We supply research labs and light assembly cells that build small robot arms and legged machines. For every joint they now fit together a motor, gearing, angle sensors and a separate drive, and the cables outside snag and break. They need one compact dual-encoder robot joint motor, with its own drive inside, that bolts between two links and lets cables pass through its middle.

The host must read the motor's and the output's angle separately, and know the output's angle at switch-on without a homing move. Play at the joint shows at the tool. Joints work in any attitude in dry rooms, and lubricant must stay inside. A technician needs a three-way JST GH setup port, a CAN terminator switch and a status lamp, all without opening the joint. The host provides the emergency stop.

It is a middle-priced product. The maker is a small machine-building firm with CNC machining and assembly; local suppliers cast, mould, forge, print, cut sheet, grind, heat-treat, plate, build circuit boards and sell drive components.

| Need | Target or limit |
|---|---|
| Volume | 1,500 a year |
| Torque | 24 N m rated (8.2 kg at 0.3 m), 54 N m peak |
| Speed at 24 V | 180°/s at rated torque, 120°/s at peak |
| Supply | 24 V nominal, up to 48 V; 150 W continuous; 15 A fuse |
| Angle reading | 16 bits a turn or finer, both |
| Lost motion at output | 3 arcmin at most |
| Size, all included | 90 mm diameter, 95 mm long |
| Mass | 1.2 kg at most |
| Cable passage | 12 mm at least |
| Surroundings | 0 to 40 °C, indoors |
| Fixed link | eight M3 screws, equally spaced on a 72 mm circle |
| Moving link | 50 mm circle: four 4 mm dowel holes at 90°; M3 screws 30°, 60° and 75° clockwise of each, seen from the link |
| Harness | XT30 (2+2) plugs, power and CAN, one in and one out |

**Design reasoning**

## What the arm asks of the joint
8.2 kg at 0.3 m is 80 N × 0.3 m = 24 N m. With the axis level this is torque. With the axis upright the same load tilts the output, so the bearing must take 24 N m across the axis too. Starts and stops ask for 54 N m. At 180°/s the output gives 24 × 3.14 = 75 W, which leaves 75 W of the supply for losses.

## Why a gear, and which
A direct motor with a 60 mm rotor, 60 mm long, would need 24 / (2 × 1.7e-4 m³) = 71 kPa of air-gap shear. An uncooled motor holds perhaps 20.

A planetary gear must go round the cable passage. A sun gear of about 20 mm inside a 75 mm ring gives 1 + 75/20 = 4.75 a stage. That means three stages for 100:1, each adding play and length.

A size 17 strain wave set does it in one stage, hollow, rated 24 N m with a 54 N m peak. I take the hat type. Its flange is clamped between the output bearing's outer ring and the motor housing, so the flexspline stands still and the circular spline drives the link. With 200 and 202 teeth the ratio is 202/2 = 101.

## 101:1 against 51:1
I assume 70% gear efficiency and 0.06 N m of drag. The motor is a frameless 68 × 7 mm unit of 0.06 N m/A, rated 7 A with a 14 A peak.

- At 101:1, 24 N m needs (24/70.7 + 0.06)/0.06 = 6.7 A, and 54 N m needs 13.7 A.
- At 51:1, 24 N m would need 12.2 A, which the winding can't hold.

The price is speed: 180°/s is 3,030 rpm. Back-EMF is 19.0 V, the hot winding's 0.4 ohm adds 2.7 V, and 4.5 V of reactance stands square to these, 22.2 V in all. Peak torque at 120°/s needs 19.2 V. Both sums stay under 24 V, the first by only 1.8 V before the drive's own drop.

## Holding the link
One crossed roller bearing takes tilt, thrust and radial load in 16 mm of length; a pair of ball bearings would need spacing. On its 60 mm circle, 24 N m of tilt loads the worst of 36 rollers with about 130 N. Its outer ring is also the fixed mounting face.

The link's twelve M3 screws pass through output flange and circular spline into the bearing's inner ring. At 2 N m each pulls about 3.3 kN, and four countersunk screws add about 2 kN each. On greasy faces that holds 47.6 kN × 0.1 × 25 mm = 119 N m. On the fixed side, eight ring screws hold 26.4 kN × 0.1 × 36 mm = 95 N m.

The flange is centred only by its 42.98 mm pilot in the spline's 43 mm register. One dowel clocks it in a radial slot, and three stand in 4.2 mm holes. Four close holes would fight the pilot.

The hat and the bearing's outer ring sit on close pilots too, so a single 2 mm pin clocks both, in radial slots. Two pins in round holes would leave only 0.05 mm for all errors of place, and some sets would bind.

## The fast shaft inside
The motor shaft is 42CrMo4, with the gear's oval cam milled on it, so no joint lies between journals and cam. Two 25 × 32 × 4 mm ball bearings straddle the magnets. The front one is fixed; the rear one floats against a wave spring of 80 N, more than the cam's 64 N of thrust at peak torque. An M24 × 0.5 nut clamps bearings and rotor hub, and a key carries the torque.

## Reading two angles in one place
An output sensor beside the flange would need wires past the seals. Instead a steel tube, pressed on the flange, brings the output's angle to the rear. It also keeps the user's cables off the shaft. The full 0.06 N m of drag would twist its 44 mm waist by 60 × 44/(80,000 × 2,662) = 1.2e-5 rad, a quarter of a 17-bit count.

Two like nonius magnet rings then face one board from opposite sides, each 0.4 mm from a Hall chip. With 32 and 31 pole pairs they are absolute over a turn. A picked shim sets the motor's gap, and a sliding hub sets the output's. A 0.5 mm steel disc stands between motor and rings.

## Keeping the grease in
Three lip seals close the gear room: at the output, between housing and shaft, and between shaft and tube. O-rings seal the clamped faces. A porous plug lets warm air out.

## Bodies from bar
The two housings and the cover are 6061-T6, turned, milled and anodised black. Die casting would save chips, but the seats, pilots and threads would be machined anyway, and 1,500 a year must carry the tools. Four grooves over the stator add about 29 cm² of surface. The guard collar is the one piece we have moulded, because its separate inner barbs can't be turned.

## Drive and wires
A ring-shaped drive board sits under the cover, with six 100 V MOSFETs pressing through a pad on a land of the cover. Two XT30 (2+2) sockets in parallel pass power and CAN on. Motor and thermistor leads run straight back at about 31 mm radius, outside the sensor board. None of these wires moves.

## Assembly and service
1. Gear and output bearing go on the motor housing, ring screws snug.
2. The shaft enters from the front, turned into mesh. Front bearing, stator, rotor, rear bearing and rear housing follow from behind.
3. The ring screws are tightened while the cam turns, which centres the mesh.
4. Shield, sensor seat and motor ring go on; then flange and tube from the front, the sensor board, the output ring's hub, the drive board and the cover.

To open the gear room, take off cover and drive board, slacken the output hub's two set screws and undo the flange. The phase socket blocks one of those screws while the board is in. The encoders are then calibrated anew.

## Check against the brief
- **Torque:** to be tested. The sums give 6.7 of 7 A and 13.7 of 14 A, thin margins that rest on the assumed efficiency.
- **Speed:** to be tested. The sums give 22.2 V and 19.2 V of 24 V, and the drive's own voltage drop comes off the first, thin margin.
- **Supply:** 21.7 V × 6.7 A = 145 W, leaving 5 W for the drive, the brake and the stator's iron loss, which must still be added up; to be tested. Peak torque at 120°/s takes about 11 A of the 15. The parts on the 48 V rail bear 80 V or more.
- **Heat at 40 °C:** missed by the joint alone. Rated torque at full speed loses 70 W and up to 5 W more in the drive, the brake and the stator's iron, and the bare side and rear shed about 0.023 m² × 10 W/m²K × 40 K = 9 W. The links must carry the rest, or the duty must fall. For the buyer: how much of these 66 W, or up to 75 W with a cooler housing, can your links take, and how long must full load last? A rise of 40 K also makes the housing 80 °C, which burns a hand, so before release the drive must be made to stop the joint on a brake at a lower temperature, to be set by test.
- **Cold at 0 °C:** not shown. Stiff grease adds drag to the thin current margins, so the current must be worked out from drag measured there.
- **Angle reading:** met, 17 bits each for 16 asked, after calibration; absolute over a turn, so no homing.
- **Lost motion, grease tightness:** to be tested.
- **Size:** met without the brake, 80 of 90 mm diameter and 85.5 of 95 mm over the dowels.
- **Mass:** to be weighed. Adding up the pieces gives about 1,090 g without the brake, which is under 1.2 kg.
- **Passage:** met, 14 mm against 12.
- **Links:** met, eight M3 threads on 72 mm; four 4 mm dowels and twelve M3 holes on 50 mm, at the angles asked. **Harness:** met, two XT30 (2+2) sockets. **Setup port, switch, lamp:** met, through a well, a pen hole and a light pipe in the cover.
- **Volume:** not shown for 1,500 a year; machine hours and deliveries of the bought sets must be worked out. **Cost:** not costed; parts and hours must be priced first.
- **Braking energy:** open. The host must absorb it; above 52 V the drive only shorts the phases. The buyer must say whether the supply can, or a brake resistor is needed.

Trade-offs I accept:
- The four flange screws alone hold only 8 kN × 0.1 × 25 mm = 20 N m on greasy faces, so even rated torque needs the link's screws in. If the faces slip, one dowel takes 2.16 kN, or 171 MPa.
- The rear ports have 0.3 mm gaps and no sealing.
- The rear spigot and both encoder hubs have only 0.02 to 0.03 mm of slip, which needs care in fitting.
- Some cover edges need breaking by hand.

## The load drops
There is no brake, so an unpowered load falls unless the host props or balances it. Before release the motor shaft needs a spring-applied brake that power releases: 24/101 = 0.24 N m holds the rated load, catching a moving one takes more, to be worked out, and only 9.5 mm, 110 g and a share of the supply's last 5 W are left for it and the longer housing, shaft and tube, so a layout must still show that one fits. The model still lacks this brake, the longer parts for it and the drive's stop at a lower temperature.

design.py (build123d, millimetres) builds the pieces and their assembly, and ends with product, the parts list, where each made piece names the folder of its shop programs. Its other words: bodies: what moves as one, the first standing still; joins: how the copies of a body hold; joints: a tree, each at 0 in the pose drawn; couples: gears, screws, belts and cables; cables: drawn only; order: each copy with the way it comes from, and how far; show: about six seconds of the product at work; stands: false if it is held, hung or bolted down; mounted: what a wall, door or bench holds; part_of: the larger machine; carries: the load of its use; yearly: how many are made in a year; spec: the ratings, loads, sizes and flows of such a product; drives: what moves each axis; tools: tool points with their payload; unit: two parts of one bought reducer or screw. Part 1 of 2:

FILE: design.py
"""Hollow robot joint, size 17: frameless motor, 101:1 hat-type strain wave gear, two encoders, CAN servo drive."""
from math import copysign, cos, dist, pi, radians, sin, sqrt, tan

from build123d import *

# Round pieces share the joint's axis as z, with z = 0 on the mounting face and +z toward the rear.
# Angles run from +x, which points at the flat of the rear cover.

# ---- Body
BODY_D, BORE_D = 80, 14
FLANGE_FACE, RING_BACK, HAT_BACK, MOTOR_END, CASE_END, REAR_FACE = -12.5, 16, 19, 42, 60, 70
BODY_TURN = 22.5
SLIDE, PLAY, WIDE_PLAY = 0.02, 0.04, 0.06  # on the diameter: sliding seats; bonded seats; those over 50 across
SNUG = 0.01  # H6/h5, on the fits that centre the cam in the circular spline
LEAD_IN, EDGE = 0.4, 0.2  # chamfers
QUARTERS = (0, 90, 180, 270)
DIAGONALS = (45, 135, 225, 315)
M2, M25, M3 = 2, 2.5, 3
CLEAR = {M2: 2.2, M25: 2.7, M3: 3.2}  # ISO 273, fine
PITCH = {M2: 0.4, M25: 0.45, M3: 0.5}
MOUTH, REAM_STOCK, REAM_RUN_OUT = 0.6, 0.1, 0.6  # a hole's chamfer and a reamer's cut, on the diameter; room under a reamer
PIN_D, PIN_LENGTH, PIN_ANGLE = 2, 6, 5  # clocking pins
PIN_DEPTH, PIN_SLIP = PIN_LENGTH / 2, 2.05  # a pin only clocks the piece that a pilot centres

# ---- Bolt ring and crossed roller bearing
RING_CIRCLE = 72
MOUNT_ANGLES = [45 * k for k in range(8)]
RING_SCREW_ANGLES = [a + 22.5 for a in MOUNT_ANGLES]
RING_POCKET_W, RING_POCKET_DEPTH, HOLE_MOUTH_D = 6, 4.5, 4
MOUNT_THREAD, RING_THREAD, OUTPUT_THREAD = 8, 8.3, 8.6  # depths
GEAR_PIN_ANGLE, GEAR_PIN_LENGTH = 11.25, 10
ROLLER_CIRCLE, ROLLER_D, ROLLERS, ROLLER_Z, RING_GAP = 60, 5, 36, 10, 0.7
INNER_RING_BORE, INNER_RING_RELIEF, INNER_RING_BACK = 44, 50, 15.2
OUTPUT_SEAL_D, OUTPUT_SEAL_Z, OUTPUT_SEAL_W = 64, 0.4, 4
SEAL_BEAD_D, SEAL_BEAD_H = 61.6, 0.3

# ---- Strain wave gear
RATIO = 101  # 202 / (202 - 200) teeth, flexspline fixed
SPLINE_D, SPLINE_BORE, SPLINE_REGISTER, SPLINE_FACE, SPLINE_SKIRT = 57, 42.8, 43, -8, 1.5
HAT_BORE, FLEX_WALL, FLEX_MOUTH, FLEX_TEETH_END = 62, 0.25, -5.5, 1.5
HAT_SPIGOT_D, HAT_SPIGOT_Z, HAT_GLAND_D = 64, 14.2, 65
CAM_D, CAM_LIFT, CAM_FRONT, CAM_BACK = 30, 0.2, -5.3, 1.2
WAVE_D, WAVE_RACE, WAVE_BALLS = 41, 1, 23  # flexible bearing
SPLINE_CORD, HAT_CORD, SQUEEZE, GLAND = 0.8, 1, 0.8, 1.35  # O-rings; groove depth and width per cord

# ---- Output
OUTPUT_TURN = 25.5  # place of the first dowel
FLANGE_D, FLANGE_LIP, FLANGE_PILOT, FLANGE_CIRCLE = 59, 1, 2.2, 50
OPEN_ANGLES = [a + half for half in (0, 180) for a in (30, 60, 75, 120, 150, 165)]
DOWEL_D, DOWEL_LENGTH, DOWEL_PROUD, DOWEL_PRESS = 4, 12, 3, 0.01  # m6 in H7
DOWEL_CLEAR, DOWEL_DEPTH = 4.2, 5  # three holes and the length of one slot in the circular spline
SINK_D, SINK_RECESS = 6.72, 0.1  # ISO 10642 M3 head
NECK_D, NECK_PRESS, NECK_END, RECESS, RECESS_FLOOR = 16, 0.04, 1, (19, 40), -10.5
TUBE_D, TUBE_FRONT, TUBE_END = 18, SPLINE_FACE + FLANGE_PILOT, 69.8
TUBE_WAIST_D, TUBE_WAIST, TUBE_CONE = 16, (6, 50), 3.5
COLLAR_D, COLLAR_WALL, COLLAR_BACK, COLLAR_DRAFT = 60, 0.9, -0.3, 1
COLLAR_FRONT = FLANGE_FACE + FLANGE_LIP
RIBS, RIB_W, RIB_ANGLE, RIB_GRIP, RIB_START, RIB_LEAD, RIB_DRAFT = 10, 3.8, 11, 0.1, -1.5, 3, 0.6
FLUTE_DEPTH = 0.3  # keeps the wall even behind each rib
BEAD_Z, BEAD_W, BEAD_H, BEAD_LAND, BEAD_PLAY = -11, 2, 0.4, 0.3, 0.15

# ---- Motor and its shaft
JOURNAL_D, SEAT_D, BEARING_W = 25, 32, 4  # bearing 6705
TAIL_D, TAIL_SEAT_D, TAIL_W = 17, 23, 4  # bearing 6703
FRONT_BEARING_Z, REAR_BEARING_Z, TAIL_BEARING_Z = 13.5, 37.5, 64.5
BALLS, BALL_SHARE = 18, 0.56  # a ball's share of the section
CAP_T, CAP_GAP = 0.3, 0.1  # a bearing's shields or seals
JOURNAL_PRESS, SEAL_PRESS = 0.01, 0.1  # k5; a lip seal's oversize
LAND_D, INPUT_SEAL_D, INPUT_SEAL_W = 28, 35, 4
LAND_CONE_D, LAND_CONE = 26.6, 2.2  # the lip's lead-in
BORE_SEAL_D, BORE_SEAL_W = 24, 3
SHAFT_BORE, SHAFT_FRONT_BORE, KEY_WALL_Z = 21, 22.8, 25.5
CAM_STOP_D, CAM_STOP_W, CAM_STOP_ROOT = 32, 1.2, 0.8
STUB_D, STUB_PITCH, STUB_Z, SHAFT_END = 24, 0.5, 43.8, 48.1  # M24 x 0.5
RELIEF_D, RELIEF_W = 23.2, 1.2
BORE_RING = (29.7, 33.2, 1.2)  # snap ring SB 32
RING_PLAY = 0.05
KEY_W, KEY_LENGTH, KEY_SUNK, KEYWAY_TOP = 2, 8, 1.2, 13.5  # DIN 6885 A 2 x 2
STATOR_D, STATOR_BORE, STACK_Z, STACK, SLOTS, POLES, AIR_GAP = 68, 46, 28, 7, 18, 20, 0.4
TOOTH_W, TOOTH_TIP, SLOT_MOUTH, BACK_IRON = 3.6, 1, 1.6, 2.7
COIL_W, COIL_END, WINDING_D, BUS_RING_BORE, BUS_RING_T = 7.8, 2.8, 64, 54, 0.8
YOKE_BORE, MAGNET_T, MAGNET_W, ROTOR_W = 38, 2, 5.6, 8
SLEEVE_D, ROTOR_STOP_D, ROTOR_STOP_W, ROTOR_SEAT_W = 28.6, 40, 1.2, 4.5
MOTOR_Z = STACK_Z + STACK / 2
ROTOR_Z = MOTOR_Z - ROTOR_W / 2
WINDING_END = STACK_Z + STACK + COIL_END + BUS_RING_T

# ---- Motor housing
GROOVES, GROOVE_Z, GROOVE_W, GROOVE_PITCH, GROOVE_D = 4, 24, 2.2, 3, 77
HUB_D, HUB_FRONT, LIP_D, WALL_FRONT, WALL_BACK = 38, 8.5, 30, 17.2, 19.9
STEP_D, STEP_Z, SHOULDER_D = 55, 23.3, 66.4
GLUE_W, GLUE_DEPTH = 4, 0.1
VENT_Z, VENT_D, VENT_HEAD_D, VENT_HEAD_H = 21.4, 2, 4.4, 1.3
VENT_SHANK, VENT_BARB, VENT_DEPTH = 4, 2.1, 9.3
BREATHER_D, BREATHER_AT = 1.2, (0, -29.6)  # leads from the gear room to the vent
NOTCH_W, NOTCH_END, NOTCH_DEPTH, NOTCH_CORNER = 7, 23.7, 1.5, 1.1

# ---- Rear housing
CASE_CIRCLE, WINDOW_W, WINDOW_Z = 73, 5.2, 53.5
CASE_THREAD, COVER_THREAD = 5.3, 5  # depths
SPIGOT_Z, CARRIER_D, CARRIER_LIP_D = 40, 35, 29
# The spring's 80 N keep the front bearing on its lip against the cam's thrust: 28 N at rated torque, 64 N at peak.
SPRING_ROOM, SPRING_T, SPRING_SIZE, SPRING_WAVES, SPRING_PRESS = 1.5, 0.5, (28.8, 31.8), 4, 0.2
SHIELD_Z, FLOOR_Z, ROOM_D = 44.5, 45.7, 66
SCALLOP_R, SCALLOP_W, SCALLOP_SPAN = 34.5, 7, 18
KIDNEY_R, KIDNEY_W, KIDNEY_SPAN, KIDNEY_FLOOR = 25.5, 14, 48, 43
WAY_R, WAY_W, WAY_SPAN, WAY_ANGLES = 28.5, 7, 24, (52, -45)  # cable ways

# ---- Rear cover
FLAT_X, LEDGE_Z, SEAM = 32, 64.5, 0.15  # the cover bears under its screws, so the seam stays open
COVER_SPIGOT_D, COVER_FRONT, COVER_STEP, COVER_CEILING = 77, 58.5, 63, 68.4
COVER_SCALLOP_R, COVER_HUB_D, COVER_LIP_D, COVER_WALL, COVER_CORNER = 33.8, 26, 21.4, 1.6, 3.5
SHALLOW_SCALLOPS = [RING_SCREW_ANGLES[k] for k in (0, 5, 7)]  # under the ledge and the well
DEEP_SCALLOPS = [a for a in RING_SCREW_ANGLES if a not in SHALLOW_SCALLOPS]
COVER_HEAD_D, COVER_HEAD_Z = 4.2, 62.3
COVER_PIN_Z = COVER_FRONT - 4  # the pin ends well short of the screw seat beside it
LAND_X, LAND_Y, PORT_PLAY, PORT_CORNER = -20, 9.5, 0.3, 1.1
WELL_AT, WELL_D = (-14, -19), 20  # finger room round the serial plug, as deep as the ledge
SLIDER_HOLE_D, SLIDER_MOUTH = 3.4, 4  # for a pen; the termination switch's body lies close under it
PIPE_D, PIPE_HEAD_D, PIPE_HEAD_H, PIPE_LENGTH = 3, 4, 0.5, 8.2

# ---- Encoders
SHIELD_T, SHIELD_BORE = 0.5, 31
# Two like magnet rings face the sensor board, the motor's from the front and the output's from the rear.
POLE_PAIRS, POLE_W, TRACK_SPACING = 32, 1.5, 3.6  # iC-MU150: the master track, with 31 nonius pairs inside it
MASTER_D = 2 * POLE_PAIRS * POLE_W / pi
CHIP_R = (MASTER_D - TRACK_SPACING) / 2
CHIPS_AT = ((-CHIP_R, 0), (CHIP_R, 0))  # motor, output
CHIP_W, CHIP_H, READ_GAP = 5, 0.9, 0.4
TRACK_BORE, TRACK_D, TRACK_T, MOTOR_TRACK_Z = 20, 34, 1.5, 48.5  # magnet rings
SHIM_BORE, SHIM_D, SHIM_T = 25.1, 27, 0.2  # picked to give the motor's ring its read gap
MOTOR_HUB_NECK, MOTOR_HUB_D, MOTOR_HUB_Z, MOTOR_HUB_END = 27.6, 43, 47.2, 49.4
SPANNER_CIRCLE, SPANNER_HOLE_D = 38.5, 2.5  # for a face spanner
SET_SCREW_Z, SET_SCREW_LENGTH, SET_SCREW_ANGLES = 62, 2.5, (90, 180)  # the key passes over the rear housing's rim
OUTPUT_HUB_D, OUTPUT_HUB_PLATE, OUTPUT_HUB_END = TAIL_D + 2 * SET_SCREW_LENGTH, 0.9, 63.8
SENSOR_SEAT_D, SENSOR_SEAT_BORE, SEAT_FOOT, SEAT_CUT, POST_CIRCLE = 58, 49, 2.3, 26, 53.6
POST_THREAD, POST_PIN_ANGLES = 4.1, (126, 324)

# ---- Boards and connectors
BOARD_T, SENSOR_BOARD_BORE, SENSOR_BOARD_D, DRIVE_BOARD_BORE, DRIVE_BOARD_D = 1.6, 20, 59, 23, 65
STANDOFF_H, STANDOFF_AF, STANDOFF_STUD, STANDOFF_THREAD = 6, 3.5, 5, 4.1
SENSOR_Z = MOTOR_TRACK_Z + TRACK_T + READ_GAP + CHIP_H
DRIVE_Z = SENSOR_Z + BOARD_T + STANDOFF_H
SENSOR_TOP, DRIVE_TOP = SENSOR_Z + BOARD_T, DRIVE_Z + BOARD_T
OUTPUT_TRACK_Z = SENSOR_TOP + CHIP_H + READ_GAP + TRACK_T
BAY_R, BAY_W, BAYS = 32.3, 6, ((56, 8), (-48, 4), (-85, 12))  # cable bays: angle, span
FET_W, FET_H, FET_COLUMNS, FET_ROWS = 3.3, 1, (-27, -22.5), (7, 0, -7)
BULK_AT, POCKET_D, BULK_POCKET_Z = (17.1, 1.5), 7.5, 69  # room for the 6.3 x 7.7 capacitor
PAD_SIZE, PAD_T = (9, 18), 2  # the cover squeezes it by 25%
POWER_AT, POWER_SIZE = ((24, 8.6), (24, -8.6)), (5.6, 15, 9.5)  # XT30 (2+2)
POWER_PINS = ((0, -4.7, 1.8), (0, 0.3, 1.8), (-1, 5, 1), (1, 5, 1))  # x, y, hole: minus, plus, CAN high, CAN low
PHASE_AT, PHASE_SIZE, PHASE_PITCH, PHASE_TAIL, PHASE_GRIP = (-2.3, 22), (9, 11.2, 5.2), 3.5, 8.7, 8  # MR30
PHASE_WAYS = (-PHASE_PITCH, 0, PHASE_PITCH)
PHASE_PINS = (*((-PHASE_TAIL, y, 1.9) for y in PHASE_WAYS), (1.3, -6.5, 1), (1.3, 6.5, 1))
SH_DEPTH, SH_H, SH_PITCH, SH_GRIP, ENCODER_WAYS, THERMISTOR_WAYS = 4.25, 2.9, 1, 1.5, 7, 2  # JST SH
ENCODER_AT, THERMISTOR_AT, LAMP_AT = (2.5, -24), (11.8, -23.3), (16, -11.5)
SERIAL_AT, SERIAL_SIZE, SWITCH_AT, SWITCH_SIZE = (-12, -19), (7, 4.25, 4.2), (-13.5, -24.6), (5.4, 2.5, 2.5)
SWITCH_POCKET_Z, SLIDER_SIZE = DRIVE_TOP + SWITCH_SIZE[2] + PORT_PLAY, (0.8, 1, 0.5)
SHELL, PLUG_PRESS, PIN_PLAY, PIN_TAIL = 0.6, 0.03, 0.2, 2.6  # connector wall and its grip; pins in the board
LEAD_R, LEAD_D, WIRE_D, LEAD_BEND = 31, 1.5, 0.6, 4.5  # 18 and 30 AWG
LEAD_SWEEPS = (40, 32, 14)  # the phase leads swing clear of a board screw
THERMISTOR_SIZE = (2.4, 2.4, 1)


# ---- Half sections of the turned pieces: (diameter, z) or (diameter, z, chamfer), each from front to rear
HOUSING_OUTSIDE = [(HUB_D, HUB_FRONT, LEAD_IN), (HUB_D, WALL_FRONT), (HAT_BORE - SNUG, WALL_FRONT, LEAD_IN),
                   (HAT_BORE - SNUG, HAT_BACK), (BODY_D, HAT_BACK, EDGE), (BODY_D, MOTOR_END, EDGE)]
HOUSING_INSIDE = [(INPUT_SEAL_D, HUB_FRONT, LEAD_IN), (INPUT_SEAL_D, HUB_FRONT + INPUT_SEAL_W),
                  (LIP_D, HUB_FRONT + INPUT_SEAL_W), (LIP_D, FRONT_BEARING_Z), (SEAT_D, FRONT_BEARING_Z),
                  (SEAT_D, WALL_BACK, LEAD_IN), (STEP_D, WALL_BACK), (STEP_D, STEP_Z), (SHOULDER_D, STEP_Z),
                  (SHOULDER_D, STACK_Z), (STATOR_D, STACK_Z), (STATOR_D, MOTOR_END, LEAD_IN)]
# Grooves: (inner diameter, outer diameter, z, width)
COOLING_GROOVES = [(GROOVE_D, BODY_D, GROOVE_Z + k * GROOVE_PITCH, GROOVE_W) for k in range(GROOVES)]
HOUSING_GROOVES = [(SEAT_D, BORE_RING[1], FRONT_BEARING_Z + BEARING_W, BORE_RING[2] + RING_PLAY),
                   (STATOR_D, STATOR_D + 2 * GLUE_DEPTH, MOTOR_Z - GLUE_W / 2, GLUE_W)]
SPRING_Z = REAR_BEARING_Z + BEARING_W
CASE_OUTSIDE = [(CARRIER_D, REAR_BEARING_Z, LEAD_IN), (CARRIER_D, SPIGOT_Z), (STATOR_D - SLIDE, SPIGOT_Z, LEAD_IN),
                (STATOR_D - SLIDE, MOTOR_END), (BODY_D, MOTOR_END, EDGE), (BODY_D, CASE_END, EDGE)]
CASE_INSIDE = [(SEAT_D + SNUG, REAR_BEARING_Z, LEAD_IN), (SEAT_D + SNUG, SPRING_Z + SPRING_ROOM), (CARRIER_LIP_D, SPRING_Z + SPRING_ROOM),
               (CARRIER_LIP_D, SHIELD_Z), (SENSOR_SEAT_D, SHIELD_Z), (SENSOR_SEAT_D, FLOOR_Z, EDGE), (ROOM_D, FLOOR_Z),
               (ROOM_D, COVER_FRONT), (COVER_SPIGOT_D, COVER_FRONT), (COVER_SPIGOT_D, CASE_END, LEAD_IN)]
COVER_OUTSIDE = [(COVER_SPIGOT_D - WIDE_PLAY, COVER_FRONT, LEAD_IN), (COVER_SPIGOT_D - WIDE_PLAY, CASE_END + SEAM),
                 (BODY_D, CASE_END + SEAM, LEAD_IN), (BODY_D, REAR_FACE, LEAD_IN)]
COVER_INSIDE = [(ROOM_D, COVER_FRONT), (ROOM_D, COVER_STEP), (TAIL_SEAT_D + SLIDE, COVER_STEP, LEAD_IN),
                (TAIL_SEAT_D + SLIDE, TAIL_BEARING_Z + TAIL_W), (COVER_LIP_D, TAIL_BEARING_Z + TAIL_W),
                (COVER_LIP_D, REAR_FACE, LEAD_IN)]
FLANGE_OUTSIDE = [(FLANGE_D, FLANGE_FACE, EDGE), (FLANGE_D, COLLAR_FRONT), (SPLINE_D, COLLAR_FRONT), (SPLINE_D, SPLINE_FACE, LEAD_IN),
                  (SPLINE_REGISTER - SLIDE, SPLINE_FACE), (SPLINE_REGISTER - SLIDE, TUBE_FRONT, LEAD_IN),
                  (NECK_D + NECK_PRESS, TUBE_FRONT), (NECK_D + NECK_PRESS, NECK_END, LEAD_IN)]
BEAD_GROOVE = (SPLINE_D - 1, SPLINE_D, BEAD_Z, BEAD_W)
FLANGE_INSIDE = [(BORE_D, FLANGE_FACE, EDGE), (BORE_D, NECK_END)]
TUBE_OUTSIDE = [(TUBE_D, TUBE_FRONT), (TUBE_D, TUBE_WAIST[0] - TUBE_CONE), (TUBE_WAIST_D, TUBE_WAIST[0]),
                (TUBE_WAIST_D, TUBE_WAIST[1]), (TAIL_D - SLIDE, TUBE_WAIST[1] + TUBE_CONE), (TAIL_D - SLIDE, TUBE_END, LEAD_IN)]
TUBE_INSIDE = [(NECK_D, TUBE_FRONT, LEAD_IN), (NECK_D, NECK_END + EDGE), (BORE_D, NECK_END + EDGE), (BORE_D, TUBE_END, LEAD_IN)]
# The journal is tight only under the two bearings: (diameter, from, to)
JOURNALS = [(JOURNAL_D + JOURNAL_PRESS, FRONT_BEARING_Z, FRONT_BEARING_Z + BEARING_W), (JOURNAL_D - SNUG, FRONT_BEARING_Z + BEARING_W, REAR_BEARING_Z),
            (JOURNAL_D + JOURNAL_PRESS, REAR_BEARING_Z, SPRING_Z), (JOURNAL_D - SNUG, SPRING_Z, STUB_Z)]
SHAFT_OUTSIDE = [(CAM_STOP_D, CAM_FRONT), (CAM_STOP_D, CAM_BACK + CAM_STOP_W, EDGE), (LAND_D, CAM_BACK + CAM_STOP_W, CAM_STOP_ROOT),
                 (LAND_D, FRONT_BEARING_Z - LAND_CONE), (LAND_CONE_D, FRONT_BEARING_Z),
                 *[(d, z) for d, *ends in JOURNALS for z in ends if z < STUB_Z], (JOURNAL_D - SNUG, STUB_Z, LEAD_IN),
                 (STUB_D, STUB_Z), (STUB_D, SHAFT_END, LEAD_IN)]
SHAFT_INSIDE = [(BORE_SEAL_D, CAM_FRONT, LEAD_IN), (BORE_SEAL_D, CAM_FRONT + BORE_SEAL_W), (SHAFT_FRONT_BORE, CAM_FRONT + BORE_SEAL_W),
                (SHAFT_FRONT_BORE, KEY_WALL_Z - 1), (SHAFT_BORE, KEY_WALL_Z), (SHAFT_BORE, SHAFT_END)]
SHAFT_GROOVE = (RELIEF_D, JOURNAL_D, STUB_Z, RELIEF_W)
ROTOR_HUB_OUTSIDE = [(SLEEVE_D, FRONT_BEARING_Z + BEARING_W, LEAD_IN), (SLEEVE_D, ROTOR_Z - ROTOR_STOP_W),
                     (ROTOR_STOP_D, ROTOR_Z - ROTOR_STOP_W, EDGE), (ROTOR_STOP_D, ROTOR_Z), (YOKE_BORE - PLAY, ROTOR_Z),
                     (YOKE_BORE - PLAY, ROTOR_Z + ROTOR_SEAT_W, LEAD_IN), (SLEEVE_D, ROTOR_Z + ROTOR_SEAT_W),
                     (SLEEVE_D, REAR_BEARING_Z, LEAD_IN)]
ROTOR_HUB_INSIDE = [(JOURNAL_D + PLAY, FRONT_BEARING_Z + BEARING_W, LEAD_IN), (JOURNAL_D + PLAY, REAR_BEARING_Z, LEAD_IN)]
MOTOR_HUB_FRONT, MOTOR_HUB_THREAD_Z = SPRING_Z + SHIM_T, STUB_Z + RELIEF_W / 2
MOTOR_HUB_OUTSIDE = [(MOTOR_HUB_NECK, MOTOR_HUB_FRONT, EDGE), (MOTOR_HUB_NECK, MOTOR_HUB_Z), (MOTOR_HUB_D, MOTOR_HUB_Z, EDGE),
                     (MOTOR_HUB_D, MOTOR_HUB_END, EDGE)]
MOTOR_HUB_INSIDE = [(JOURNAL_D + SLIDE, MOTOR_HUB_FRONT, EDGE), (JOURNAL_D + SLIDE, MOTOR_HUB_THREAD_Z), (STUB_D, MOTOR_HUB_THREAD_Z),
                    (STUB_D, MOTOR_TRACK_Z), (TRACK_D + PLAY, MOTOR_TRACK_Z), (TRACK_D + PLAY, MOTOR_HUB_END, EDGE)]
OUTPUT_HUB_FRONT, OUTPUT_HUB_BACK = OUTPUT_TRACK_Z - TRACK_T + EDGE, OUTPUT_TRACK_Z + OUTPUT_HUB_PLATE
OUTPUT_HUB_OUTSIDE = [(TRACK_BORE - PLAY, OUTPUT_HUB_FRONT, LEAD_IN), (TRACK_BORE - PLAY, OUTPUT_TRACK_Z), (TRACK_D, OUTPUT_TRACK_Z, EDGE),
                      (TRACK_D, OUTPUT_HUB_BACK, EDGE), (OUTPUT_HUB_D, OUTPUT_HUB_BACK), (OUTPUT_HUB_D, OUTPUT_HUB_END, EDGE)]
OUTPUT_HUB_INSIDE = [(TAIL_D, OUTPUT_HUB_FRONT, LEAD_IN), (TAIL_D, OUTPUT_HUB_END, EDGE)]
SEAT_Z = SHIELD_Z + SHIELD_T
SEAT_OUTSIDE = [(SENSOR_SEAT_D - WIDE_PLAY, SEAT_Z, EDGE), (SENSOR_SEAT_D - WIDE_PLAY, SENSOR_Z, EDGE)]
SEAT_INSIDE = [(SENSOR_SEAT_BORE, SEAT_Z, EDGE), (SENSOR_SEAT_BORE, SENSOR_Z, EDGE)]


# ---- Sketches and features that several pieces share
UP = (Align.CENTER, Align.CENTER, Align.MIN)


def polar(r, angle):
    return r * cos(radians(angle)), r * sin(radians(angle))


def on_circle(d, angles):
    return [polar(d / 2, a) for a in angles]


def chamfered(corners):
    """A closed half section as (radius, z) points, with its chamfers cut."""
    points, result = [(c[0] / 2, c[1]) for c in corners], []
    for k, corner in enumerate(corners):
        here = points[k]
        if len(corner) == 2:
            result.append(here)
            continue
        for other in (points[k - 1], points[(k + 1) % len(points)]):
            share = corner[2] / dist(here, other)
            result.append(tuple(a + (b - a) * share for a, b in zip(here, other)))
    return result


def half_section(outside, inside=()):
    with BuildSketch(Plane.XZ) as sketch:
        with BuildLine():
            Polyline(*chamfered([*outside, *reversed(inside)]), close=True)
        make_face()
    return sketch.sketch


def band(bore, d, z, width, chamfer=None):
    """Half section of a plain ring."""
    edge = (chamfer,) if chamfer else ()
    return half_section([(d, z, *edge), (d, z + width, *edge)], [(bore, z, *edge), (bore, z + width, *edge)])


def arc_slots(r, width, span, angles, z):
    with BuildSketch(Plane.XY.offset(z)) as sketch:
        for a in angles:
            SlotArc(Edge.make_three_point_arc(*(polar(r, a + k * span / 2) for k in (-1, 0, 1))), width)
    return sketch.sketch


def rim_pockets(circle, width, angles, z):
    """Pockets for screw heads, open to the rim."""
    with BuildSketch(Plane.XY.offset(z)) as sketch:
        for a in angles:
            with Locations(polar(circle / 2 + width / 2, a)):
                SlotCenterToCenter(width, width, rotation=a)
    return sketch.sketch


def oval(d):
    """The cam's four-arc oval, of mean diameter d."""
    reach = CAM_LIFT / (1 - sqrt(0.5))  # from the axis to each arc's centre
    nose = d / 2 + CAM_LIFT - reach
    x, y = reach + nose * sqrt(0.5), nose * sqrt(0.5)
    with BuildSketch() as sketch:
        with BuildLine():
            for s in (1, -1):
                ThreePointArc((s * x, -s * y), (s * (d / 2 + CAM_LIFT), 0), (s * x, s * y))
                ThreePointArc((s * x, s * y), (0, s * (d / 2 - CAM_LIFT)), (-s * x, s * y))
        make_face()
    return sketch.sketch


def holes(places, d, z0, z1, mouth=0):
    """Holes from the face at z0 to z1, countersunk at 90 degrees to the diameter mouth."""
    with Locations(*[Plane((x, y, z0), z_dir=(0, 0, z1 - z0)) for x, y in places]):
        Cylinder(d / 2, abs(z1 - z0), align=UP, mode=Mode.SUBTRACT)
        if mouth:
            Cone(mouth / 2, d / 2, (mouth - d) / 2, align=UP, mode=Mode.SUBTRACT)


def tapped_holes(places, d, z0, z1):
    """Blind threads from z0 to z1; the core hole runs two pitches further."""
    holes(places, d, z0, z1, d + LEAD_IN)
    holes(places, d - PITCH[d], z1, z1 + copysign(2 * PITCH[d], z1 - z0))


def pin_holes(places, z0, z1, d=PIN_D):
    """Blind holes, reamed from z0 to z1."""
    holes(places, d, z0, z1, PIN_MOUTH)
    holes(places, PIN_D - REAM_STOCK, z1, z1 + copysign(REAM_RUN_OUT, z1 - z0))


RING_SCREWS, GEAR_PINS = on_circle(RING_CIRCLE, RING_SCREW_ANGLES), on_circle(RING_CIRCLE, [GEAR_PIN_ANGLE])
MOUNT_HOLES = on_circle(RING_CIRCLE, MOUNT_ANGLES)
CASE_SCREWS, COVER_SCREWS = on_circle(CASE_CIRCLE, DIAGONALS), on_circle(CASE_CIRCLE, QUARTERS)
CASE_PINS, COVER_PINS = on_circle(CASE_CIRCLE, [180 + PIN_ANGLE]), on_circle(CASE_CIRCLE, [PIN_ANGLE])
SEAT_SCREWS, POSTS, POST_PINS = (on_circle(POST_CIRCLE, a) for a in (QUARTERS, DIAGONALS, POST_PIN_ANGLES))
DOWELS, FLANGE_SCREWS, OPEN_HOLES = (on_circle(FLANGE_CIRCLE, a) for a in (QUARTERS, DIAGONALS, OPEN_ANGLES))
PIN_MOUTH, DOWEL_MOUTH = PIN_D + MOUTH, DOWEL_D + MOUTH
VENT = Plane((0, NOTCH_DEPTH - BODY_D / 2, VENT_Z), x_dir=(1, 0, 0), z_dir=(0, -1, 0))
KEY_SEAT = Plane((JOURNAL_D / 2 - KEY_SUNK, 0, MOTOR_Z - 1), x_dir=(0, 0, 1), z_dir=(1, 0, 0))
SPANNER_HOLES = on_circle(SPANNER_CIRCLE, QUARTERS[::2])
SET_SCREWS = [Plane((*polar(OUTPUT_HUB_D / 2, a), SET_SCREW_Z), z_dir=polar(1, a)) for a in SET_SCREW_ANGLES]
PORTS = [*((at, POWER_SIZE) for at in POWER_AT), (SERIAL_AT, SERIAL_SIZE)]


# ---- Made pieces
def vent_notch():
    with BuildSketch(VENT) as sketch:
        with Locations((0, NOTCH_END - VENT_Z)):
            RectangleRounded(NOTCH_W, NOTCH_END - WALL_FRONT, NOTCH_CORNER, align=(Align.CENTER, Align.MAX))
    return sketch.sketch


def make_motor_housing():
    with BuildPart() as part:
        revolve(half_section(HOUSING_OUTSIDE, HOUSING_INSIDE), Axis.Z)
        for groove in COOLING_GROOVES + HOUSING_GROOVES:
            revolve(band(*groove), Axis.Z, mode=Mode.SUBTRACT)
        rims = part.edges().filter_by(GeomType.CIRCLE).group_by(SortBy.RADIUS)[-1]
        chamfer(rims.sort_by(Axis.Z)[1:-1], EDGE)
        tapped_holes(RING_SCREWS, M3, HAT_BACK, HAT_BACK + RING_THREAD)
        pin_holes(GEAR_PINS, HAT_BACK, HAT_BACK + PIN_DEPTH)
        tapped_holes(CASE_SCREWS, M25, MOTOR_END, MOTOR_END - CASE_THREAD)
        pin_holes(CASE_PINS, MOTOR_END, MOTOR_END - PIN_DEPTH)
        extrude(vent_notch(), NOTCH_DEPTH, mode=Mode.SUBTRACT)
        with Locations(VENT):
            Hole(VENT_D / 2, VENT_DEPTH)
            Hole((VENT_D - REAM_STOCK) / 2, VENT_DEPTH + REAM_RUN_OUT)
        holes([BREATHER_AT], BREATHER_D, WALL_FRONT, VENT_Z)
    return part.part


def make_rear_housing():
    with BuildPart() as part:
        revolve(half_section(CASE_OUTSIDE, CASE_INSIDE), Axis.Z)
        extrude(arc_slots(SCALLOP_R, SCALLOP_W, SCALLOP_SPAN, RING_SCREW_ANGLES, SHIELD_Z), COVER_FRONT - SHIELD_Z, mode=Mode.SUBTRACT)
        extrude(arc_slots(KIDNEY_R, KIDNEY_W, KIDNEY_SPAN, DIAGONALS, SPIGOT_Z), KIDNEY_FLOOR - SPIGOT_Z, mode=Mode.SUBTRACT)
        extrude(arc_slots(WAY_R, WAY_W, WAY_SPAN, WAY_ANGLES, KIDNEY_FLOOR), FLOOR_Z - KIDNEY_FLOOR, mode=Mode.SUBTRACT)
        extrude(rim_pockets(CASE_CIRCLE, WINDOW_W, DIAGONALS, WINDOW_Z), CASE_END - WINDOW_Z, mode=Mode.SUBTRACT)
        holes(CASE_SCREWS, CLEAR[M25], MOTOR_END, WINDOW_Z)
        tapped_holes(COVER_SCREWS, M2, COVER_FRONT, COVER_FRONT - COVER_THREAD)
        holes(SEAT_SCREWS, M2, SPIGOT_Z, SHIELD_Z, M2 + LEAD_IN)
        pin_holes(CASE_PINS, MOTOR_END, MOTOR_END + PIN_DEPTH, PIN_SLIP)
        pin_holes(COVER_PINS, COVER_FRONT, COVER_PIN_Z)
    return part.part


def cover_room():
    """The room over the drive board: it leaves the flat's wall, the thermal land, the well and the bearing's hub."""
    with BuildSketch(Plane.XY.offset(COVER_STEP)) as sketch:
        Circle(ROOM_D / 2)
        with Locations((FLAT_X - COVER_WALL, 0)):
            Rectangle(BODY_D, BODY_D, align=(Align.MIN, Align.CENTER), mode=Mode.SUBTRACT)
        with Locations((LAND_X, LAND_Y)):
            Rectangle(BODY_D, BODY_D, align=Align.MAX, mode=Mode.SUBTRACT)
        with Locations(WELL_AT):
            Circle(WELL_D / 2 + COVER_WALL, mode=Mode.SUBTRACT)
        Circle(COVER_HUB_D / 2, mode=Mode.SUBTRACT)
        fillet(sketch.vertices().filter_by(lambda v: abs(v.Y) > EDGE), COVER_CORNER)
    return sketch.sketch


def cover_ports(ports):
    with BuildSketch(Plane.XY.offset(COVER_STEP)) as sketch:
        for at, size in ports:
            with Locations(at):
                RectangleRounded(size[0] + 2 * PORT_PLAY, size[1] + 2 * PORT_PLAY, PORT_CORNER)
    return sketch.sketch


def bulk_pocket():
    """Room over the capacitor; it runs out into the power ports."""
    run = POWER_AT[0][0] - POWER_SIZE[0] / 2 - PORT_PLAY - BULK_AT[0]
    with BuildSketch(Plane.XY.offset(COVER_CEILING)) as sketch:
        with Locations((BULK_AT[0] + run / 2, BULK_AT[1])):
            SlotCenterToCenter(run, POCKET_D)
    return sketch.sketch


def make_rear_cover():
    with BuildPart() as part:
        revolve(half_section(COVER_OUTSIDE, COVER_INSIDE), Axis.Z)
        with Locations((FLAT_X, 0, LEDGE_Z)):
            Box(BODY_D, BODY_D, BODY_D, align=(Align.MIN, Align.CENTER, Align.MIN), mode=Mode.SUBTRACT)
        extrude(cover_room(), COVER_CEILING - COVER_STEP, mode=Mode.SUBTRACT)
        for angles, floor in ((DEEP_SCALLOPS, COVER_CEILING), (SHALLOW_SCALLOPS, COVER_STEP)):
            extrude(arc_slots(COVER_SCALLOP_R, SCALLOP_W, SCALLOP_SPAN, angles, COVER_FRONT), floor - COVER_FRONT, mode=Mode.SUBTRACT)
        holes([WELL_AT], WELL_D, REAR_FACE, LEDGE_Z, WELL_D + 2 * LEAD_IN)
        extrude(cover_ports(PORTS), REAR_FACE - COVER_STEP, mode=Mode.SUBTRACT)
        holes([SWITCH_AT], POCKET_D, COVER_STEP, SWITCH_POCKET_Z)
        holes([SWITCH_AT], SLIDER_HOLE_D, LEDGE_Z, COVER_STEP, SLIDER_MOUTH)
        holes(COVER_SCREWS, CLEAR[M2], COVER_FRONT, COVER_HEAD_Z)
        holes(COVER_SCREWS, COVER_HEAD_D, REAR_FACE, COVER_HEAD_Z)
        pin_holes(COVER_PINS, COVER_FRONT, COVER_PIN_Z + PIN_LENGTH, PIN_SLIP)
        extrude(bulk_pocket(), BULK_POCKET_Z - COVER_CEILING, mode=Mode.SUBTRACT)
        holes([LAMP_AT], PIPE_D, REAR_FACE, COVER_CEILING, PIPE_HEAD_D)
    return part.part


def make_output_flange():
    with BuildPart() as part:
        revolve(half_section(FLANGE_OUTSIDE, FLANGE_INSIDE), Axis.Z)
        revolve(band(*RECESS, RECESS_FLOOR, TUBE_FRONT - RECESS_FLOOR), Axis.Z, mode=Mode.SUBTRACT)
        revolve(band(*BEAD_GROOVE), Axis.Z, mode=Mode.SUBTRACT)
        holes(OPEN_HOLES, CLEAR[M3], FLANGE_FACE, SPLINE_FACE, HOLE_MOUTH_D)
        holes(FLANGE_SCREWS, CLEAR[M3], FLANGE_FACE, SPLINE_FACE, SINK_D + 2 * SINK_RECESS)
        holes(DOWELS, DOWEL_D, FLANGE_FACE, SPLINE_FACE, DOWEL_MOUTH)
    return part.part


def make_output_tube():
    with BuildPart() as part:
        revolve(half_section(TUBE_OUTSIDE, TUBE_INSIDE), Axis.Z)
    return part.part


def strip(section):
    """A rib's width of that section, with draft on both flanks."""
    with BuildPart() as part:
        revolve(section.rotate(Axis.Z, -90), Axis.Z, 180)
        with BuildSketch(Plane.YZ), Locations((0, FLANGE_FACE)):
            Trapezoid(RIB_W, -FLANGE_FACE, 90 - 2 * COLLAR_DRAFT, align=(Align.CENTER, Align.MIN))
        extrude(amount=COLLAR_D, mode=Mode.INTERSECT)
    return part.part


def make_collar():
    """A thin guard sleeve; ten ribs centre it on the flange, and their barbs snap into its groove."""
    taper = 2 * (COLLAR_BACK - COLLAR_FRONT) * tan(radians(COLLAR_DRAFT))
    bore, crest, flute = COLLAR_D - 2 * COLLAR_WALL, SPLINE_D - RIB_GRIP, COLLAR_D - 2 * FLUTE_DEPTH
    ledge = BEAD_Z + BEAD_W - BEAD_PLAY
    ridge = [(crest - 2 * rise + 2 * (z - COLLAR_FRONT) * tan(radians(RIB_DRAFT)), z) for rise, z in
             ((0, RIB_START - RIB_LEAD), (0, ledge), (BEAD_H, ledge), (BEAD_H, ledge - BEAD_LAND), (0, BEAD_Z), (0, COLLAR_FRONT))]
    rib = half_section([(flute - taper, COLLAR_FRONT), (flute - taper, RIB_START), (bore, RIB_START), *ridge])
    hollow = half_section([(flute - taper, COLLAR_FRONT), (flute, RIB_START - 1), (COLLAR_D, RIB_START), (COLLAR_D, COLLAR_FRONT)])
    with BuildPart() as part:
        revolve(half_section([(COLLAR_D - taper, COLLAR_FRONT), (COLLAR_D, COLLAR_BACK)], [(bore - taper, COLLAR_FRONT), (bore, COLLAR_BACK)]), Axis.Z)
        for shape, mode in ((strip(rib), Mode.ADD), (strip(hollow), Mode.SUBTRACT)):
            with PolarLocations(0, RIBS, RIB_ANGLE):
                add(shape, mode=mode)
    return part.part


def make_motor_shaft():
    with BuildPart() as part:
        revolve(half_section(SHAFT_OUTSIDE, SHAFT_INSIDE), Axis.Z)
        with BuildSketch(Plane.XY.offset(CAM_FRONT)):
            Circle(CAM_STOP_D)
            add(oval(CAM_D + JOURNAL_PRESS), mode=Mode.SUBTRACT)
        extrude(amount=CAM_BACK - CAM_FRONT, mode=Mode.SUBTRACT)
        chamfer(part.faces().sort_by(Axis.Z)[0].outer_wire().edges(), LEAD_IN)
        revolve(band(*SHAFT_GROOVE), Axis.Z, mode=Mode.SUBTRACT)
        with BuildSketch(KEY_SEAT):
            SlotOverall(KEY_LENGTH, KEY_W)
        extrude(amount=KEY_W, mode=Mode.SUBTRACT)
    return part.part


def make_rotor_hub():
    with BuildPart() as part:
        revolve(half_section(ROTOR_HUB_OUTSIDE, ROTOR_HUB_INSIDE), Axis.Z)
        Box(KEYWAY_TOP, KEY_W + PLAY, REAR_BEARING_Z, align=(Align.MIN, Align.CENTER, Align.MIN), mode=Mode.SUBTRACT)
    return part.part


def make_motor_encoder_hub():
    """Also the shaft's nut: it clamps both inner rings and the rotor hub."""
    with BuildPart() as part:
        revolve(half_section(MOTOR_HUB_OUTSIDE, MOTOR_HUB_INSIDE), Axis.Z)
        holes(SPANNER_HOLES, SPANNER_HOLE_D, MOTOR_HUB_END, MOTOR_HUB_Z)
    return part.part


def make_output_encoder_hub():
    """It slides along the tube to its read gap, where two set screws hold it."""
    with BuildPart() as part:
        revolve(half_section(OUTPUT_HUB_OUTSIDE, OUTPUT_HUB_INSIDE), Axis.Z)
        with Locations(*SET_SCREWS):
            Hole(M2 / 2, OUTPUT_HUB_D - TAIL_D)
    return part.part


def make_sensor_seat():
    with BuildPart() as part:
        revolve(half_section(SEAT_OUTSIDE, SEAT_INSIDE), Axis.Z)
        with BuildSketch(Plane.XY.offset(SEAT_Z + SEAT_FOOT)):
            Rectangle(BODY_D, SEAT_CUT)
            Rectangle(SEAT_CUT, BODY_D)
        extrude(amount=SENSOR_Z - SEAT_Z, mode=Mode.SUBTRACT)
        holes(SEAT_SCREWS, CLEAR[M2], SEAT_Z, SEAT_Z + SEAT_FOOT)
        tapped_holes(POSTS, M2, SENSOR_Z, SENSOR_Z - POST_THREAD)
        pin_holes(POST_PINS, SENSOR_Z, SENSOR_Z - PIN_DEPTH)
    return part.part


def make_shield():
    with BuildPart() as part:
        with BuildSketch():
            Circle(SENSOR_SEAT_D / 2 - LEAD_IN)
            Circle(SHIELD_BORE / 2, mode=Mode.SUBTRACT)
        extrude(amount=SHIELD_T)
        extrude(rim_pockets(POST_CIRCLE, CLEAR[M25], QUARTERS, 0), SHIELD_T, mode=Mode.SUBTRACT)
    return part.part


def make_sensor_board():
    with BuildPart() as part:
        Cylinder(SENSOR_BOARD_D / 2, BOARD_T, align=UP)
        holes([(0, 0)], SENSOR_BOARD_BORE, 0, BOARD_T)
        holes(POSTS, CLEAR[M2], 0, BOARD_T)
        holes(POST_PINS, PIN_SLIP, 0, BOARD_T)
    return part.part


def make_drive_board():
    with BuildPart() as part:
        Cylinder(DRIVE_BOARD_D / 2, BOARD_T, align=UP)
        for angle, span in BAYS:
            extrude(arc_slots(BAY_R, BAY_W, span, [angle], 0), BOARD_T, mode=Mode.SUBTRACT)
        holes([(0, 0)], DRIVE_BOARD_BORE, 0, BOARD_T)
        holes(POSTS, CLEAR[M2], 0, BOARD_T)
        for places, pins in ((POWER_AT, POWER_PINS), ([PHASE_AT], PHASE_PINS)):
            for dx, dy, d in pins:
                holes([(x + dx, y + dy) for x, y in places], d, 0, BOARD_T)
    return part.part


# ---- Bought: output bearing and gear
def raceway():
    """The square that the crossed rollers run in."""
    half = ROLLER_D * sqrt(0.5)
    return half_section([(ROLLER_CIRCLE + 2 * r, ROLLER_Z + z) for r, z in (polar(half, a) for a in QUARTERS)])


def gland(bore, cord, face, way):
    """An O-ring's groove in the face at z = face, sunk toward way."""
    return band(bore, bore + 2 * GLAND * cord, face, way * SQUEEZE * cord)


def gear_pin_slot(z):
    """Radial, so that the pin only clocks the piece and the pilot centres it."""
    with BuildSketch(Plane.XY.offset(z)) as sketch:
        with Locations(*GEAR_PINS):
            SlotOverall(PIN_MOUTH, PIN_SLIP, rotation=GEAR_PIN_ANGLE)
    return sketch.sketch


def make_bolt_ring():
    bore, seal_floor = ROLLER_CIRCLE + 2 * RING_GAP, OUTPUT_SEAL_Z + OUTPUT_SEAL_W
    with BuildPart() as part:
        revolve(half_section([(BODY_D, 0, LEAD_IN), (BODY_D, RING_BACK, EDGE)],
                             [(OUTPUT_SEAL_D, 0, LEAD_IN), (OUTPUT_SEAL_D, seal_floor), (bore, seal_floor), (bore, HAT_SPIGOT_Z - EDGE),
                              (HAT_SPIGOT_D, HAT_SPIGOT_Z - EDGE), (HAT_SPIGOT_D, RING_BACK)]), Axis.Z)
        revolve(raceway(), Axis.Z, mode=Mode.SUBTRACT)
        revolve(gland(HAT_GLAND_D, HAT_CORD, RING_BACK, -1), Axis.Z, mode=Mode.SUBTRACT)
        extrude(rim_pockets(RING_CIRCLE, RING_POCKET_W, RING_SCREW_ANGLES, 0), RING_POCKET_DEPTH, mode=Mode.SUBTRACT)
        holes(RING_SCREWS, CLEAR[M3], 0, RING_BACK)
        holes(MOUNT_HOLES, M3, 0, MOUNT_THREAD, HOLE_MOUTH_D)
        extrude(gear_pin_slot(RING_BACK), HAT_BACK + PIN_DEPTH - GEAR_PIN_LENGTH - 0.5 - RING_BACK, mode=Mode.SUBTRACT)
    return part.part


def make_output_ring():
    d, seal_floor = ROLLER_CIRCLE - 2 * RING_GAP, OUTPUT_SEAL_Z + OUTPUT_SEAL_W + 0.5
    with BuildPart() as part:
        revolve(half_section([(SPLINE_D, 0, LEAD_IN), (SPLINE_D, seal_floor), (d, seal_floor), (d, INNER_RING_BACK, EDGE)],
                             [(INNER_RING_BORE, 0), (INNER_RING_BORE, ROLLER_Z - 1), (INNER_RING_RELIEF, ROLLER_Z + 1),
                              (INNER_RING_RELIEF, INNER_RING_BACK)]), Axis.Z)
        revolve(raceway(), Axis.Z, mode=Mode.SUBTRACT)
        holes(OPEN_HOLES + FLANGE_SCREWS, M3, 0, OUTPUT_THREAD)
    return part.part


def make_roller_set():
    with BuildPart() as part:
        revolve(band(ROLLER_CIRCLE - 1, ROLLER_CIRCLE + 1, -0.5, 1), Axis.Z)
        for k, lean in enumerate((45, -45)):
            with PolarLocations(ROLLER_CIRCLE / 2, ROLLERS // 2, k * 360 / ROLLERS):
                Cylinder(ROLLER_D / 2, ROLLER_D - 0.3, rotation=(0, lean, 0))
    return part.part


def make_flexspline():
    bore = WAVE_D + 2 * CAM_LIFT + PLAY
    wall, teeth = bore + 2 * FLEX_WALL, SPLINE_BORE - 0.1
    with BuildPart() as part:
        revolve(half_section([(teeth, FLEX_MOUTH, EDGE), (teeth, FLEX_TEETH_END), (wall, FLEX_TEETH_END + 2), (wall, RING_BACK, LEAD_IN),
                              (HAT_BORE, RING_BACK, LEAD_IN), (HAT_BORE, HAT_SPIGOT_Z), (HAT_SPIGOT_D - SNUG, HAT_SPIGOT_Z, LEAD_IN),
                              (HAT_SPIGOT_D - SNUG, RING_BACK), (BODY_D, RING_BACK, EDGE), (BODY_D, HAT_BACK, EDGE)],
                             [(bore, FLEX_MOUTH, EDGE), (bore, RING_BACK + FLEX_WALL, LEAD_IN), (HAT_BORE, RING_BACK + FLEX_WALL, LEAD_IN),
                              (HAT_BORE, HAT_BACK)]), Axis.Z)
        revolve(gland(HAT_GLAND_D, HAT_CORD, HAT_BACK, -1), Axis.Z, mode=Mode.SUBTRACT)
        holes(RING_SCREWS, CLEAR[M3], RING_BACK, HAT_BACK)
        extrude(gear_pin_slot(RING_BACK), HAT_BACK - RING_BACK, mode=Mode.SUBTRACT)
    return part.part


def make_circular_spline():
    skirt = INNER_RING_BORE - SNUG
    with BuildPart() as part:
        revolve(half_section([(SPLINE_D, SPLINE_FACE, LEAD_IN), (SPLINE_D, 0, EDGE), (skirt, 0), (skirt, SPLINE_SKIRT, EDGE)],
                             [(SPLINE_REGISTER, SPLINE_FACE), (SPLINE_REGISTER, TUBE_FRONT + EDGE), (SPLINE_BORE, TUBE_FRONT + EDGE),
                              (SPLINE_BORE, SPLINE_SKIRT)]), Axis.Z)
        revolve(gland(SPLINE_REGISTER, SPLINE_CORD, SPLINE_FACE, 1), Axis.Z, mode=Mode.SUBTRACT)
        revolve(gland(skirt, SPLINE_CORD, 0, -1), Axis.Z, mode=Mode.SUBTRACT)
        holes(OPEN_HOLES + FLANGE_SCREWS, CLEAR[M3], SPLINE_FACE, 0)
        # The register alone centres the flange; one dowel clocks it in a radial slot, and the other three stand clear
        with BuildSketch(Plane.XY.offset(SPLINE_FACE)), Locations(DOWELS[0]):
            SlotOverall(DOWEL_CLEAR, DOWEL_D + PLAY)
        extrude(amount=DOWEL_DEPTH, mode=Mode.SUBTRACT)
        holes(DOWELS[1:], DOWEL_CLEAR, SPLINE_FACE, SPLINE_FACE + DOWEL_DEPTH)
    return part.part

def make_wave_bearing():
    """The flexible bearing as it sits on the cam: races, balls and cage."""
    width, pitch = CAM_BACK - CAM_FRONT, (WAVE_D + CAM_D) / 2
    with BuildPart() as part:
        for d, bore in ((WAVE_D, WAVE_D - 2 * WAVE_RACE), (CAM_D + 2 * WAVE_RACE, CAM_D)):
            extrude(oval(d) - oval(bore), width)
        revolve(band(pitch - 1, pitch + 1, width / 2 - 0.5, 1), Axis.Z)
        angles = [k * 360 / WAVE_BALLS for k in range(WAVE_BALLS)]
        with Locations(*[Rot(0, 0, a) * Pos(pitch / 2 + CAM_LIFT * cos(radians(2 * a)), 0, width / 2) for a in angles]):
            Sphere((WAVE_D - CAM_D) / 4 - WAVE_RACE + 0.25, rotation=(0, 0, 50))
    return part.part


# ---- Bought: motor
def teeth():
    with BuildSketch(Plane.XY.offset(STACK_Z)) as sketch:
        with PolarLocations(STATOR_BORE / 2 + TOOTH_TIP / 2, SLOTS):
            Rectangle((STATOR_D - STATOR_BORE) / 2 - BACK_IRON, TOOTH_W, align=(Align.MIN, Align.CENTER))
    return sketch.sketch


def make_stator():
    with BuildPart() as part:
        revolve(band(STATOR_BORE, STATOR_BORE + 2 * TOOTH_TIP, STACK_Z, STACK), Axis.Z)
        with Locations((0, 0, MOTOR_Z)), PolarLocations(STATOR_BORE / 2, SLOTS, 180 / SLOTS):
            Box(4 * TOOTH_TIP, SLOT_MOUTH, STACK, mode=Mode.SUBTRACT)
        extrude(teeth(), STACK)
        revolve(half_section([(STATOR_D - WIDE_PLAY, STACK_Z, EDGE), (STATOR_D - WIDE_PLAY, STACK_Z + STACK, EDGE)],
                             [(STATOR_D - 2 * BACK_IRON, STACK_Z), (STATOR_D - 2 * BACK_IRON, STACK_Z + STACK)]), Axis.Z)
    return part.part


def make_winding():
    """Eighteen coils and the ring that connects them in star."""
    start = STATOR_BORE / 2 + TOOTH_TIP
    with BuildPart() as part:
        with BuildSketch(*[Plane.YZ.rotated((0, 0, k * 360 / SLOTS)).offset(start) for k in range(SLOTS)]):
            with Locations((0, MOTOR_Z)):
                RectangleRounded(COIL_W, STACK + 2 * COIL_END, COIL_END)
        extrude(amount=STATOR_D / 2 - BACK_IRON - start - 0.5)
        extrude(teeth(), STACK, mode=Mode.SUBTRACT)
        revolve(band(BUS_RING_BORE, WINDING_D, WINDING_END, -BUS_RING_T - 0.1), Axis.Z)
    return part.part


def make_rotor():
    """Twenty magnets on a steel yoke."""
    d = STATOR_BORE - 2 * AIR_GAP
    with BuildPart() as part:
        with BuildSketch():
            Circle(d / 2 - MAGNET_T)
            with PolarLocations(d / 2 - MAGNET_T / 2, POLES):
                Rectangle(2 * MAGNET_T, MAGNET_W)
            Circle(d / 2, mode=Mode.INTERSECT)
        extrude(amount=ROTOR_W)
        holes([(0, 0)], YOKE_BORE, 0, ROTOR_W, YOKE_BORE + 2 * LEAD_IN)
    return part.part


# ---- Bought: bearings, seals and fasteners
def make_ring(bore, d, width, chamfer=EDGE):
    with BuildPart() as part:
        revolve(band(bore, d, 0, width, chamfer), Axis.Z)
    return part.part


def make_bearing_ring(bore, d, width, side, balls=False):
    """The inner (side -1) or outer (side 1) ring of a thin ball bearing, with or without balls and cage; the outer holds the caps."""
    pitch, ball = (bore + d) / 2, BALL_SHARE * (d - bore) / 2
    with BuildPart() as part:
        revolve(band(*sorted((pitch + side * 0.7 * ball, d if side > 0 else bore)), 0, width, EDGE), Axis.Z)
        with Locations((0, 0, width / 2)):
            Torus(pitch / 2, ball / 2 - 0.05 * balls, mode=Mode.SUBTRACT)
        for z in (CAP_T, width - 2 * CAP_T) if side > 0 else ():
            revolve(band(pitch - 0.7 * ball + 2 * CAP_GAP, pitch + 0.7 * ball, z, CAP_T), Axis.Z)
        if balls:
            revolve(band(pitch - ball / 4, pitch + ball / 4, (width - ball / 2) / 2, ball / 2), Axis.Z)
            with Locations((0, 0, width / 2)), PolarLocations(pitch / 2, BALLS, 5):
                Sphere(ball / 2, rotation=(0, 0, 90 - 40 * side))
    return part.part


def make_snap_ring(bore, d, thickness):
    with BuildPart() as part:
        revolve(band(bore, d, 0, thickness), Axis.Z, 335)
    return part.part


def make_lip_seal(shaft, d, width, bead_d=None):
    """Its closed back lies on z = 0, and the lip leans toward the grease."""
    wall = (d - shaft) / 4
    with BuildPart() as part:
        revolve(half_section([(d + SEAL_PRESS, 0, EDGE), (d + SEAL_PRESS, width, EDGE), (d - wall, width), (d - wall, width / 4),
                              (shaft + 1.6 * wall, width / 4), (shaft + wall, 0.9 * width), (shaft, 0.8 * width), (shaft, 0.6 * width),
                              (shaft + wall / 2, 0)]), Axis.Z)
        if bead_d:
            Torus(bead_d / 2, SEAL_BEAD_H)
    return part.part


def make_o_ring(bore, cord):
    with BuildPart() as part:
        Torus((bore + cord) / 2, cord / 2)
    return part.part


def make_wave_spring():
    """One open turn, a little higher than its room."""
    (bore, d), rise = SPRING_SIZE, SPRING_ROOM + SPRING_PRESS - SPRING_T
    with BuildPart() as part:
        for k in range(1, 48):
            a = 7.5 * k
            z = SPRING_T / 2 + rise * (1 + sin(radians(SPRING_WAVES * a))) / 2
            with BuildSketch(Plane((*polar((bore + d) / 4, a), z), x_dir=polar(1, a), z_dir=polar(1, a + 90))):
                Rectangle((d - bore) / 2, SPRING_T)
        loft()
    return part.part


def make_key():
    with BuildPart() as part:
        with BuildSketch():
            SlotOverall(KEY_LENGTH, KEY_W)
        extrude(amount=KEY_W)
    return part.part


def make_pin(d, length):
    with BuildPart() as part:
        Cylinder(d / 2, length, align=UP)
        chamfer(part.edges().filter_by(GeomType.CIRCLE), d / 10)
    return part.part


def hexagon(across, z):
    with BuildSketch(Plane.XY.offset(z)) as sketch:
        RegularPolygon(across / 2, 6, major_radius=False)
    return sketch.sketch


def make_cap_screw(d, length):
    head, key = {M2: (3.8, 1.5), M25: (4.5, 2), M3: (5.5, 2.5)}[d]  # ISO 4762
    with BuildPart() as part:
        revolve(half_section([(0, -length), (d, -length, 0.12 * d), (d, 0), (head, 0), (head, d, d / 10), (0, d)]), Axis.Z)
        extrude(hexagon(key, d), -0.55 * d, mode=Mode.SUBTRACT)
    return part.part


def make_flange_screw(length=20):
    with BuildPart() as part:
        revolve(half_section([(0, -length), (M3, -length, 0.3), (M3, (M3 - SINK_D) / 2), (SINK_D, 0), (0, 0)]), Axis.Z)
        extrude(hexagon(2, 0), -1.3, mode=Mode.SUBTRACT)
    return part.part


def make_board_screw(length=5):
    with BuildPart() as part:  # ISO 7045 M2
        revolve(half_section([(0, -length), (M2, -length, 0.24), (M2, 0), (4, 0), (4, 1.6, 0.8), (0, 1.6)]), Axis.Z)
        with Locations(*[Pos(0, 0, 1.6) * Rot(0, 0, a) for a in (0, 90)]):
            Box(2, 0.5, 1.8, mode=Mode.SUBTRACT)
    return part.part


def make_set_screw():
    with BuildPart() as part:  # ISO 4026 M2
        revolve(half_section([(0, -SET_SCREW_LENGTH), (M2, -SET_SCREW_LENGTH, 0.24), (M2, 0), (0, 0)]), Axis.Z)
        extrude(hexagon(0.9, 0), -1, mode=Mode.SUBTRACT)
    return part.part


def make_standoff():
    with BuildPart() as part:
        extrude(hexagon(STANDOFF_AF, 0), STANDOFF_H)
        revolve(half_section([(0, -STANDOFF_STUD), (M2, -STANDOFF_STUD, EDGE), (M2, 0), (0, 0)]), Axis.Z)
        holes([(0, 0)], M2, STANDOFF_H, STANDOFF_H - STANDOFF_THREAD)
    return part.part


def make_vent_plug():
    barbs = [(d, VENT_SHANK * (k + end) / 3) for k in (-3, -2, -1) for end, d in enumerate((VENT_D - EDGE, VENT_BARB))]
    with BuildPart() as part:
        revolve(half_section([(0, -VENT_SHANK), *barbs, (VENT_HEAD_D, 0),
                              (VENT_HEAD_D, VENT_HEAD_H), (0, VENT_HEAD_H)]), Axis.Z)
        fillet(part.edges().filter_by(GeomType.CIRCLE).sort_by(Axis.Z)[-1], LEAD_IN)
    return part.part


def make_light_pipe():
    with BuildPart() as part:
        revolve(half_section([(0, -PIPE_LENGTH), (PIPE_D - PLAY, -PIPE_LENGTH, LEAD_IN), (PIPE_D - PLAY, -PIPE_HEAD_H),
                              (PIPE_HEAD_D - PLAY, 0), (0, 0)]), Axis.Z)
    return part.part


# ---- Bought: electrical parts
def make_block(length, width, height):
    with BuildPart() as part:
        Box(length, width, height, align=UP)
    return part.part


def make_switch():
    """The slider lies flush, beside the gap that it slides into."""
    with BuildPart() as part:
        Box(*SWITCH_SIZE, align=UP)
        with Locations((SLIDER_SIZE[0] / 2, 0, SWITCH_SIZE[2] - SLIDER_SIZE[2])):
            Box(*SLIDER_SIZE, align=UP, mode=Mode.SUBTRACT)
    return part.part


def contacts(pins, top):
    for x, y, hole in pins:
        with Locations((x, y, -PIN_TAIL)):
            Cylinder((hole - PIN_PLAY) / 2, PIN_TAIL + top, align=UP)


def mouth(plane, width, height):
    """A socket's opening, keyed by two cut corners."""
    with BuildSketch(plane) as sketch:
        Rectangle(width - 2 * SHELL, height - 2 * SHELL)
        chamfer(sketch.vertices().group_by(Axis.Y)[0], min(width, height) / 5)
    return sketch.sketch


def side_mouth(size):
    return mouth(Plane((size[0] / 2, 0, size[2] / 2), x_dir=(0, 1, 0), z_dir=(1, 0, 0)), *size[1:])
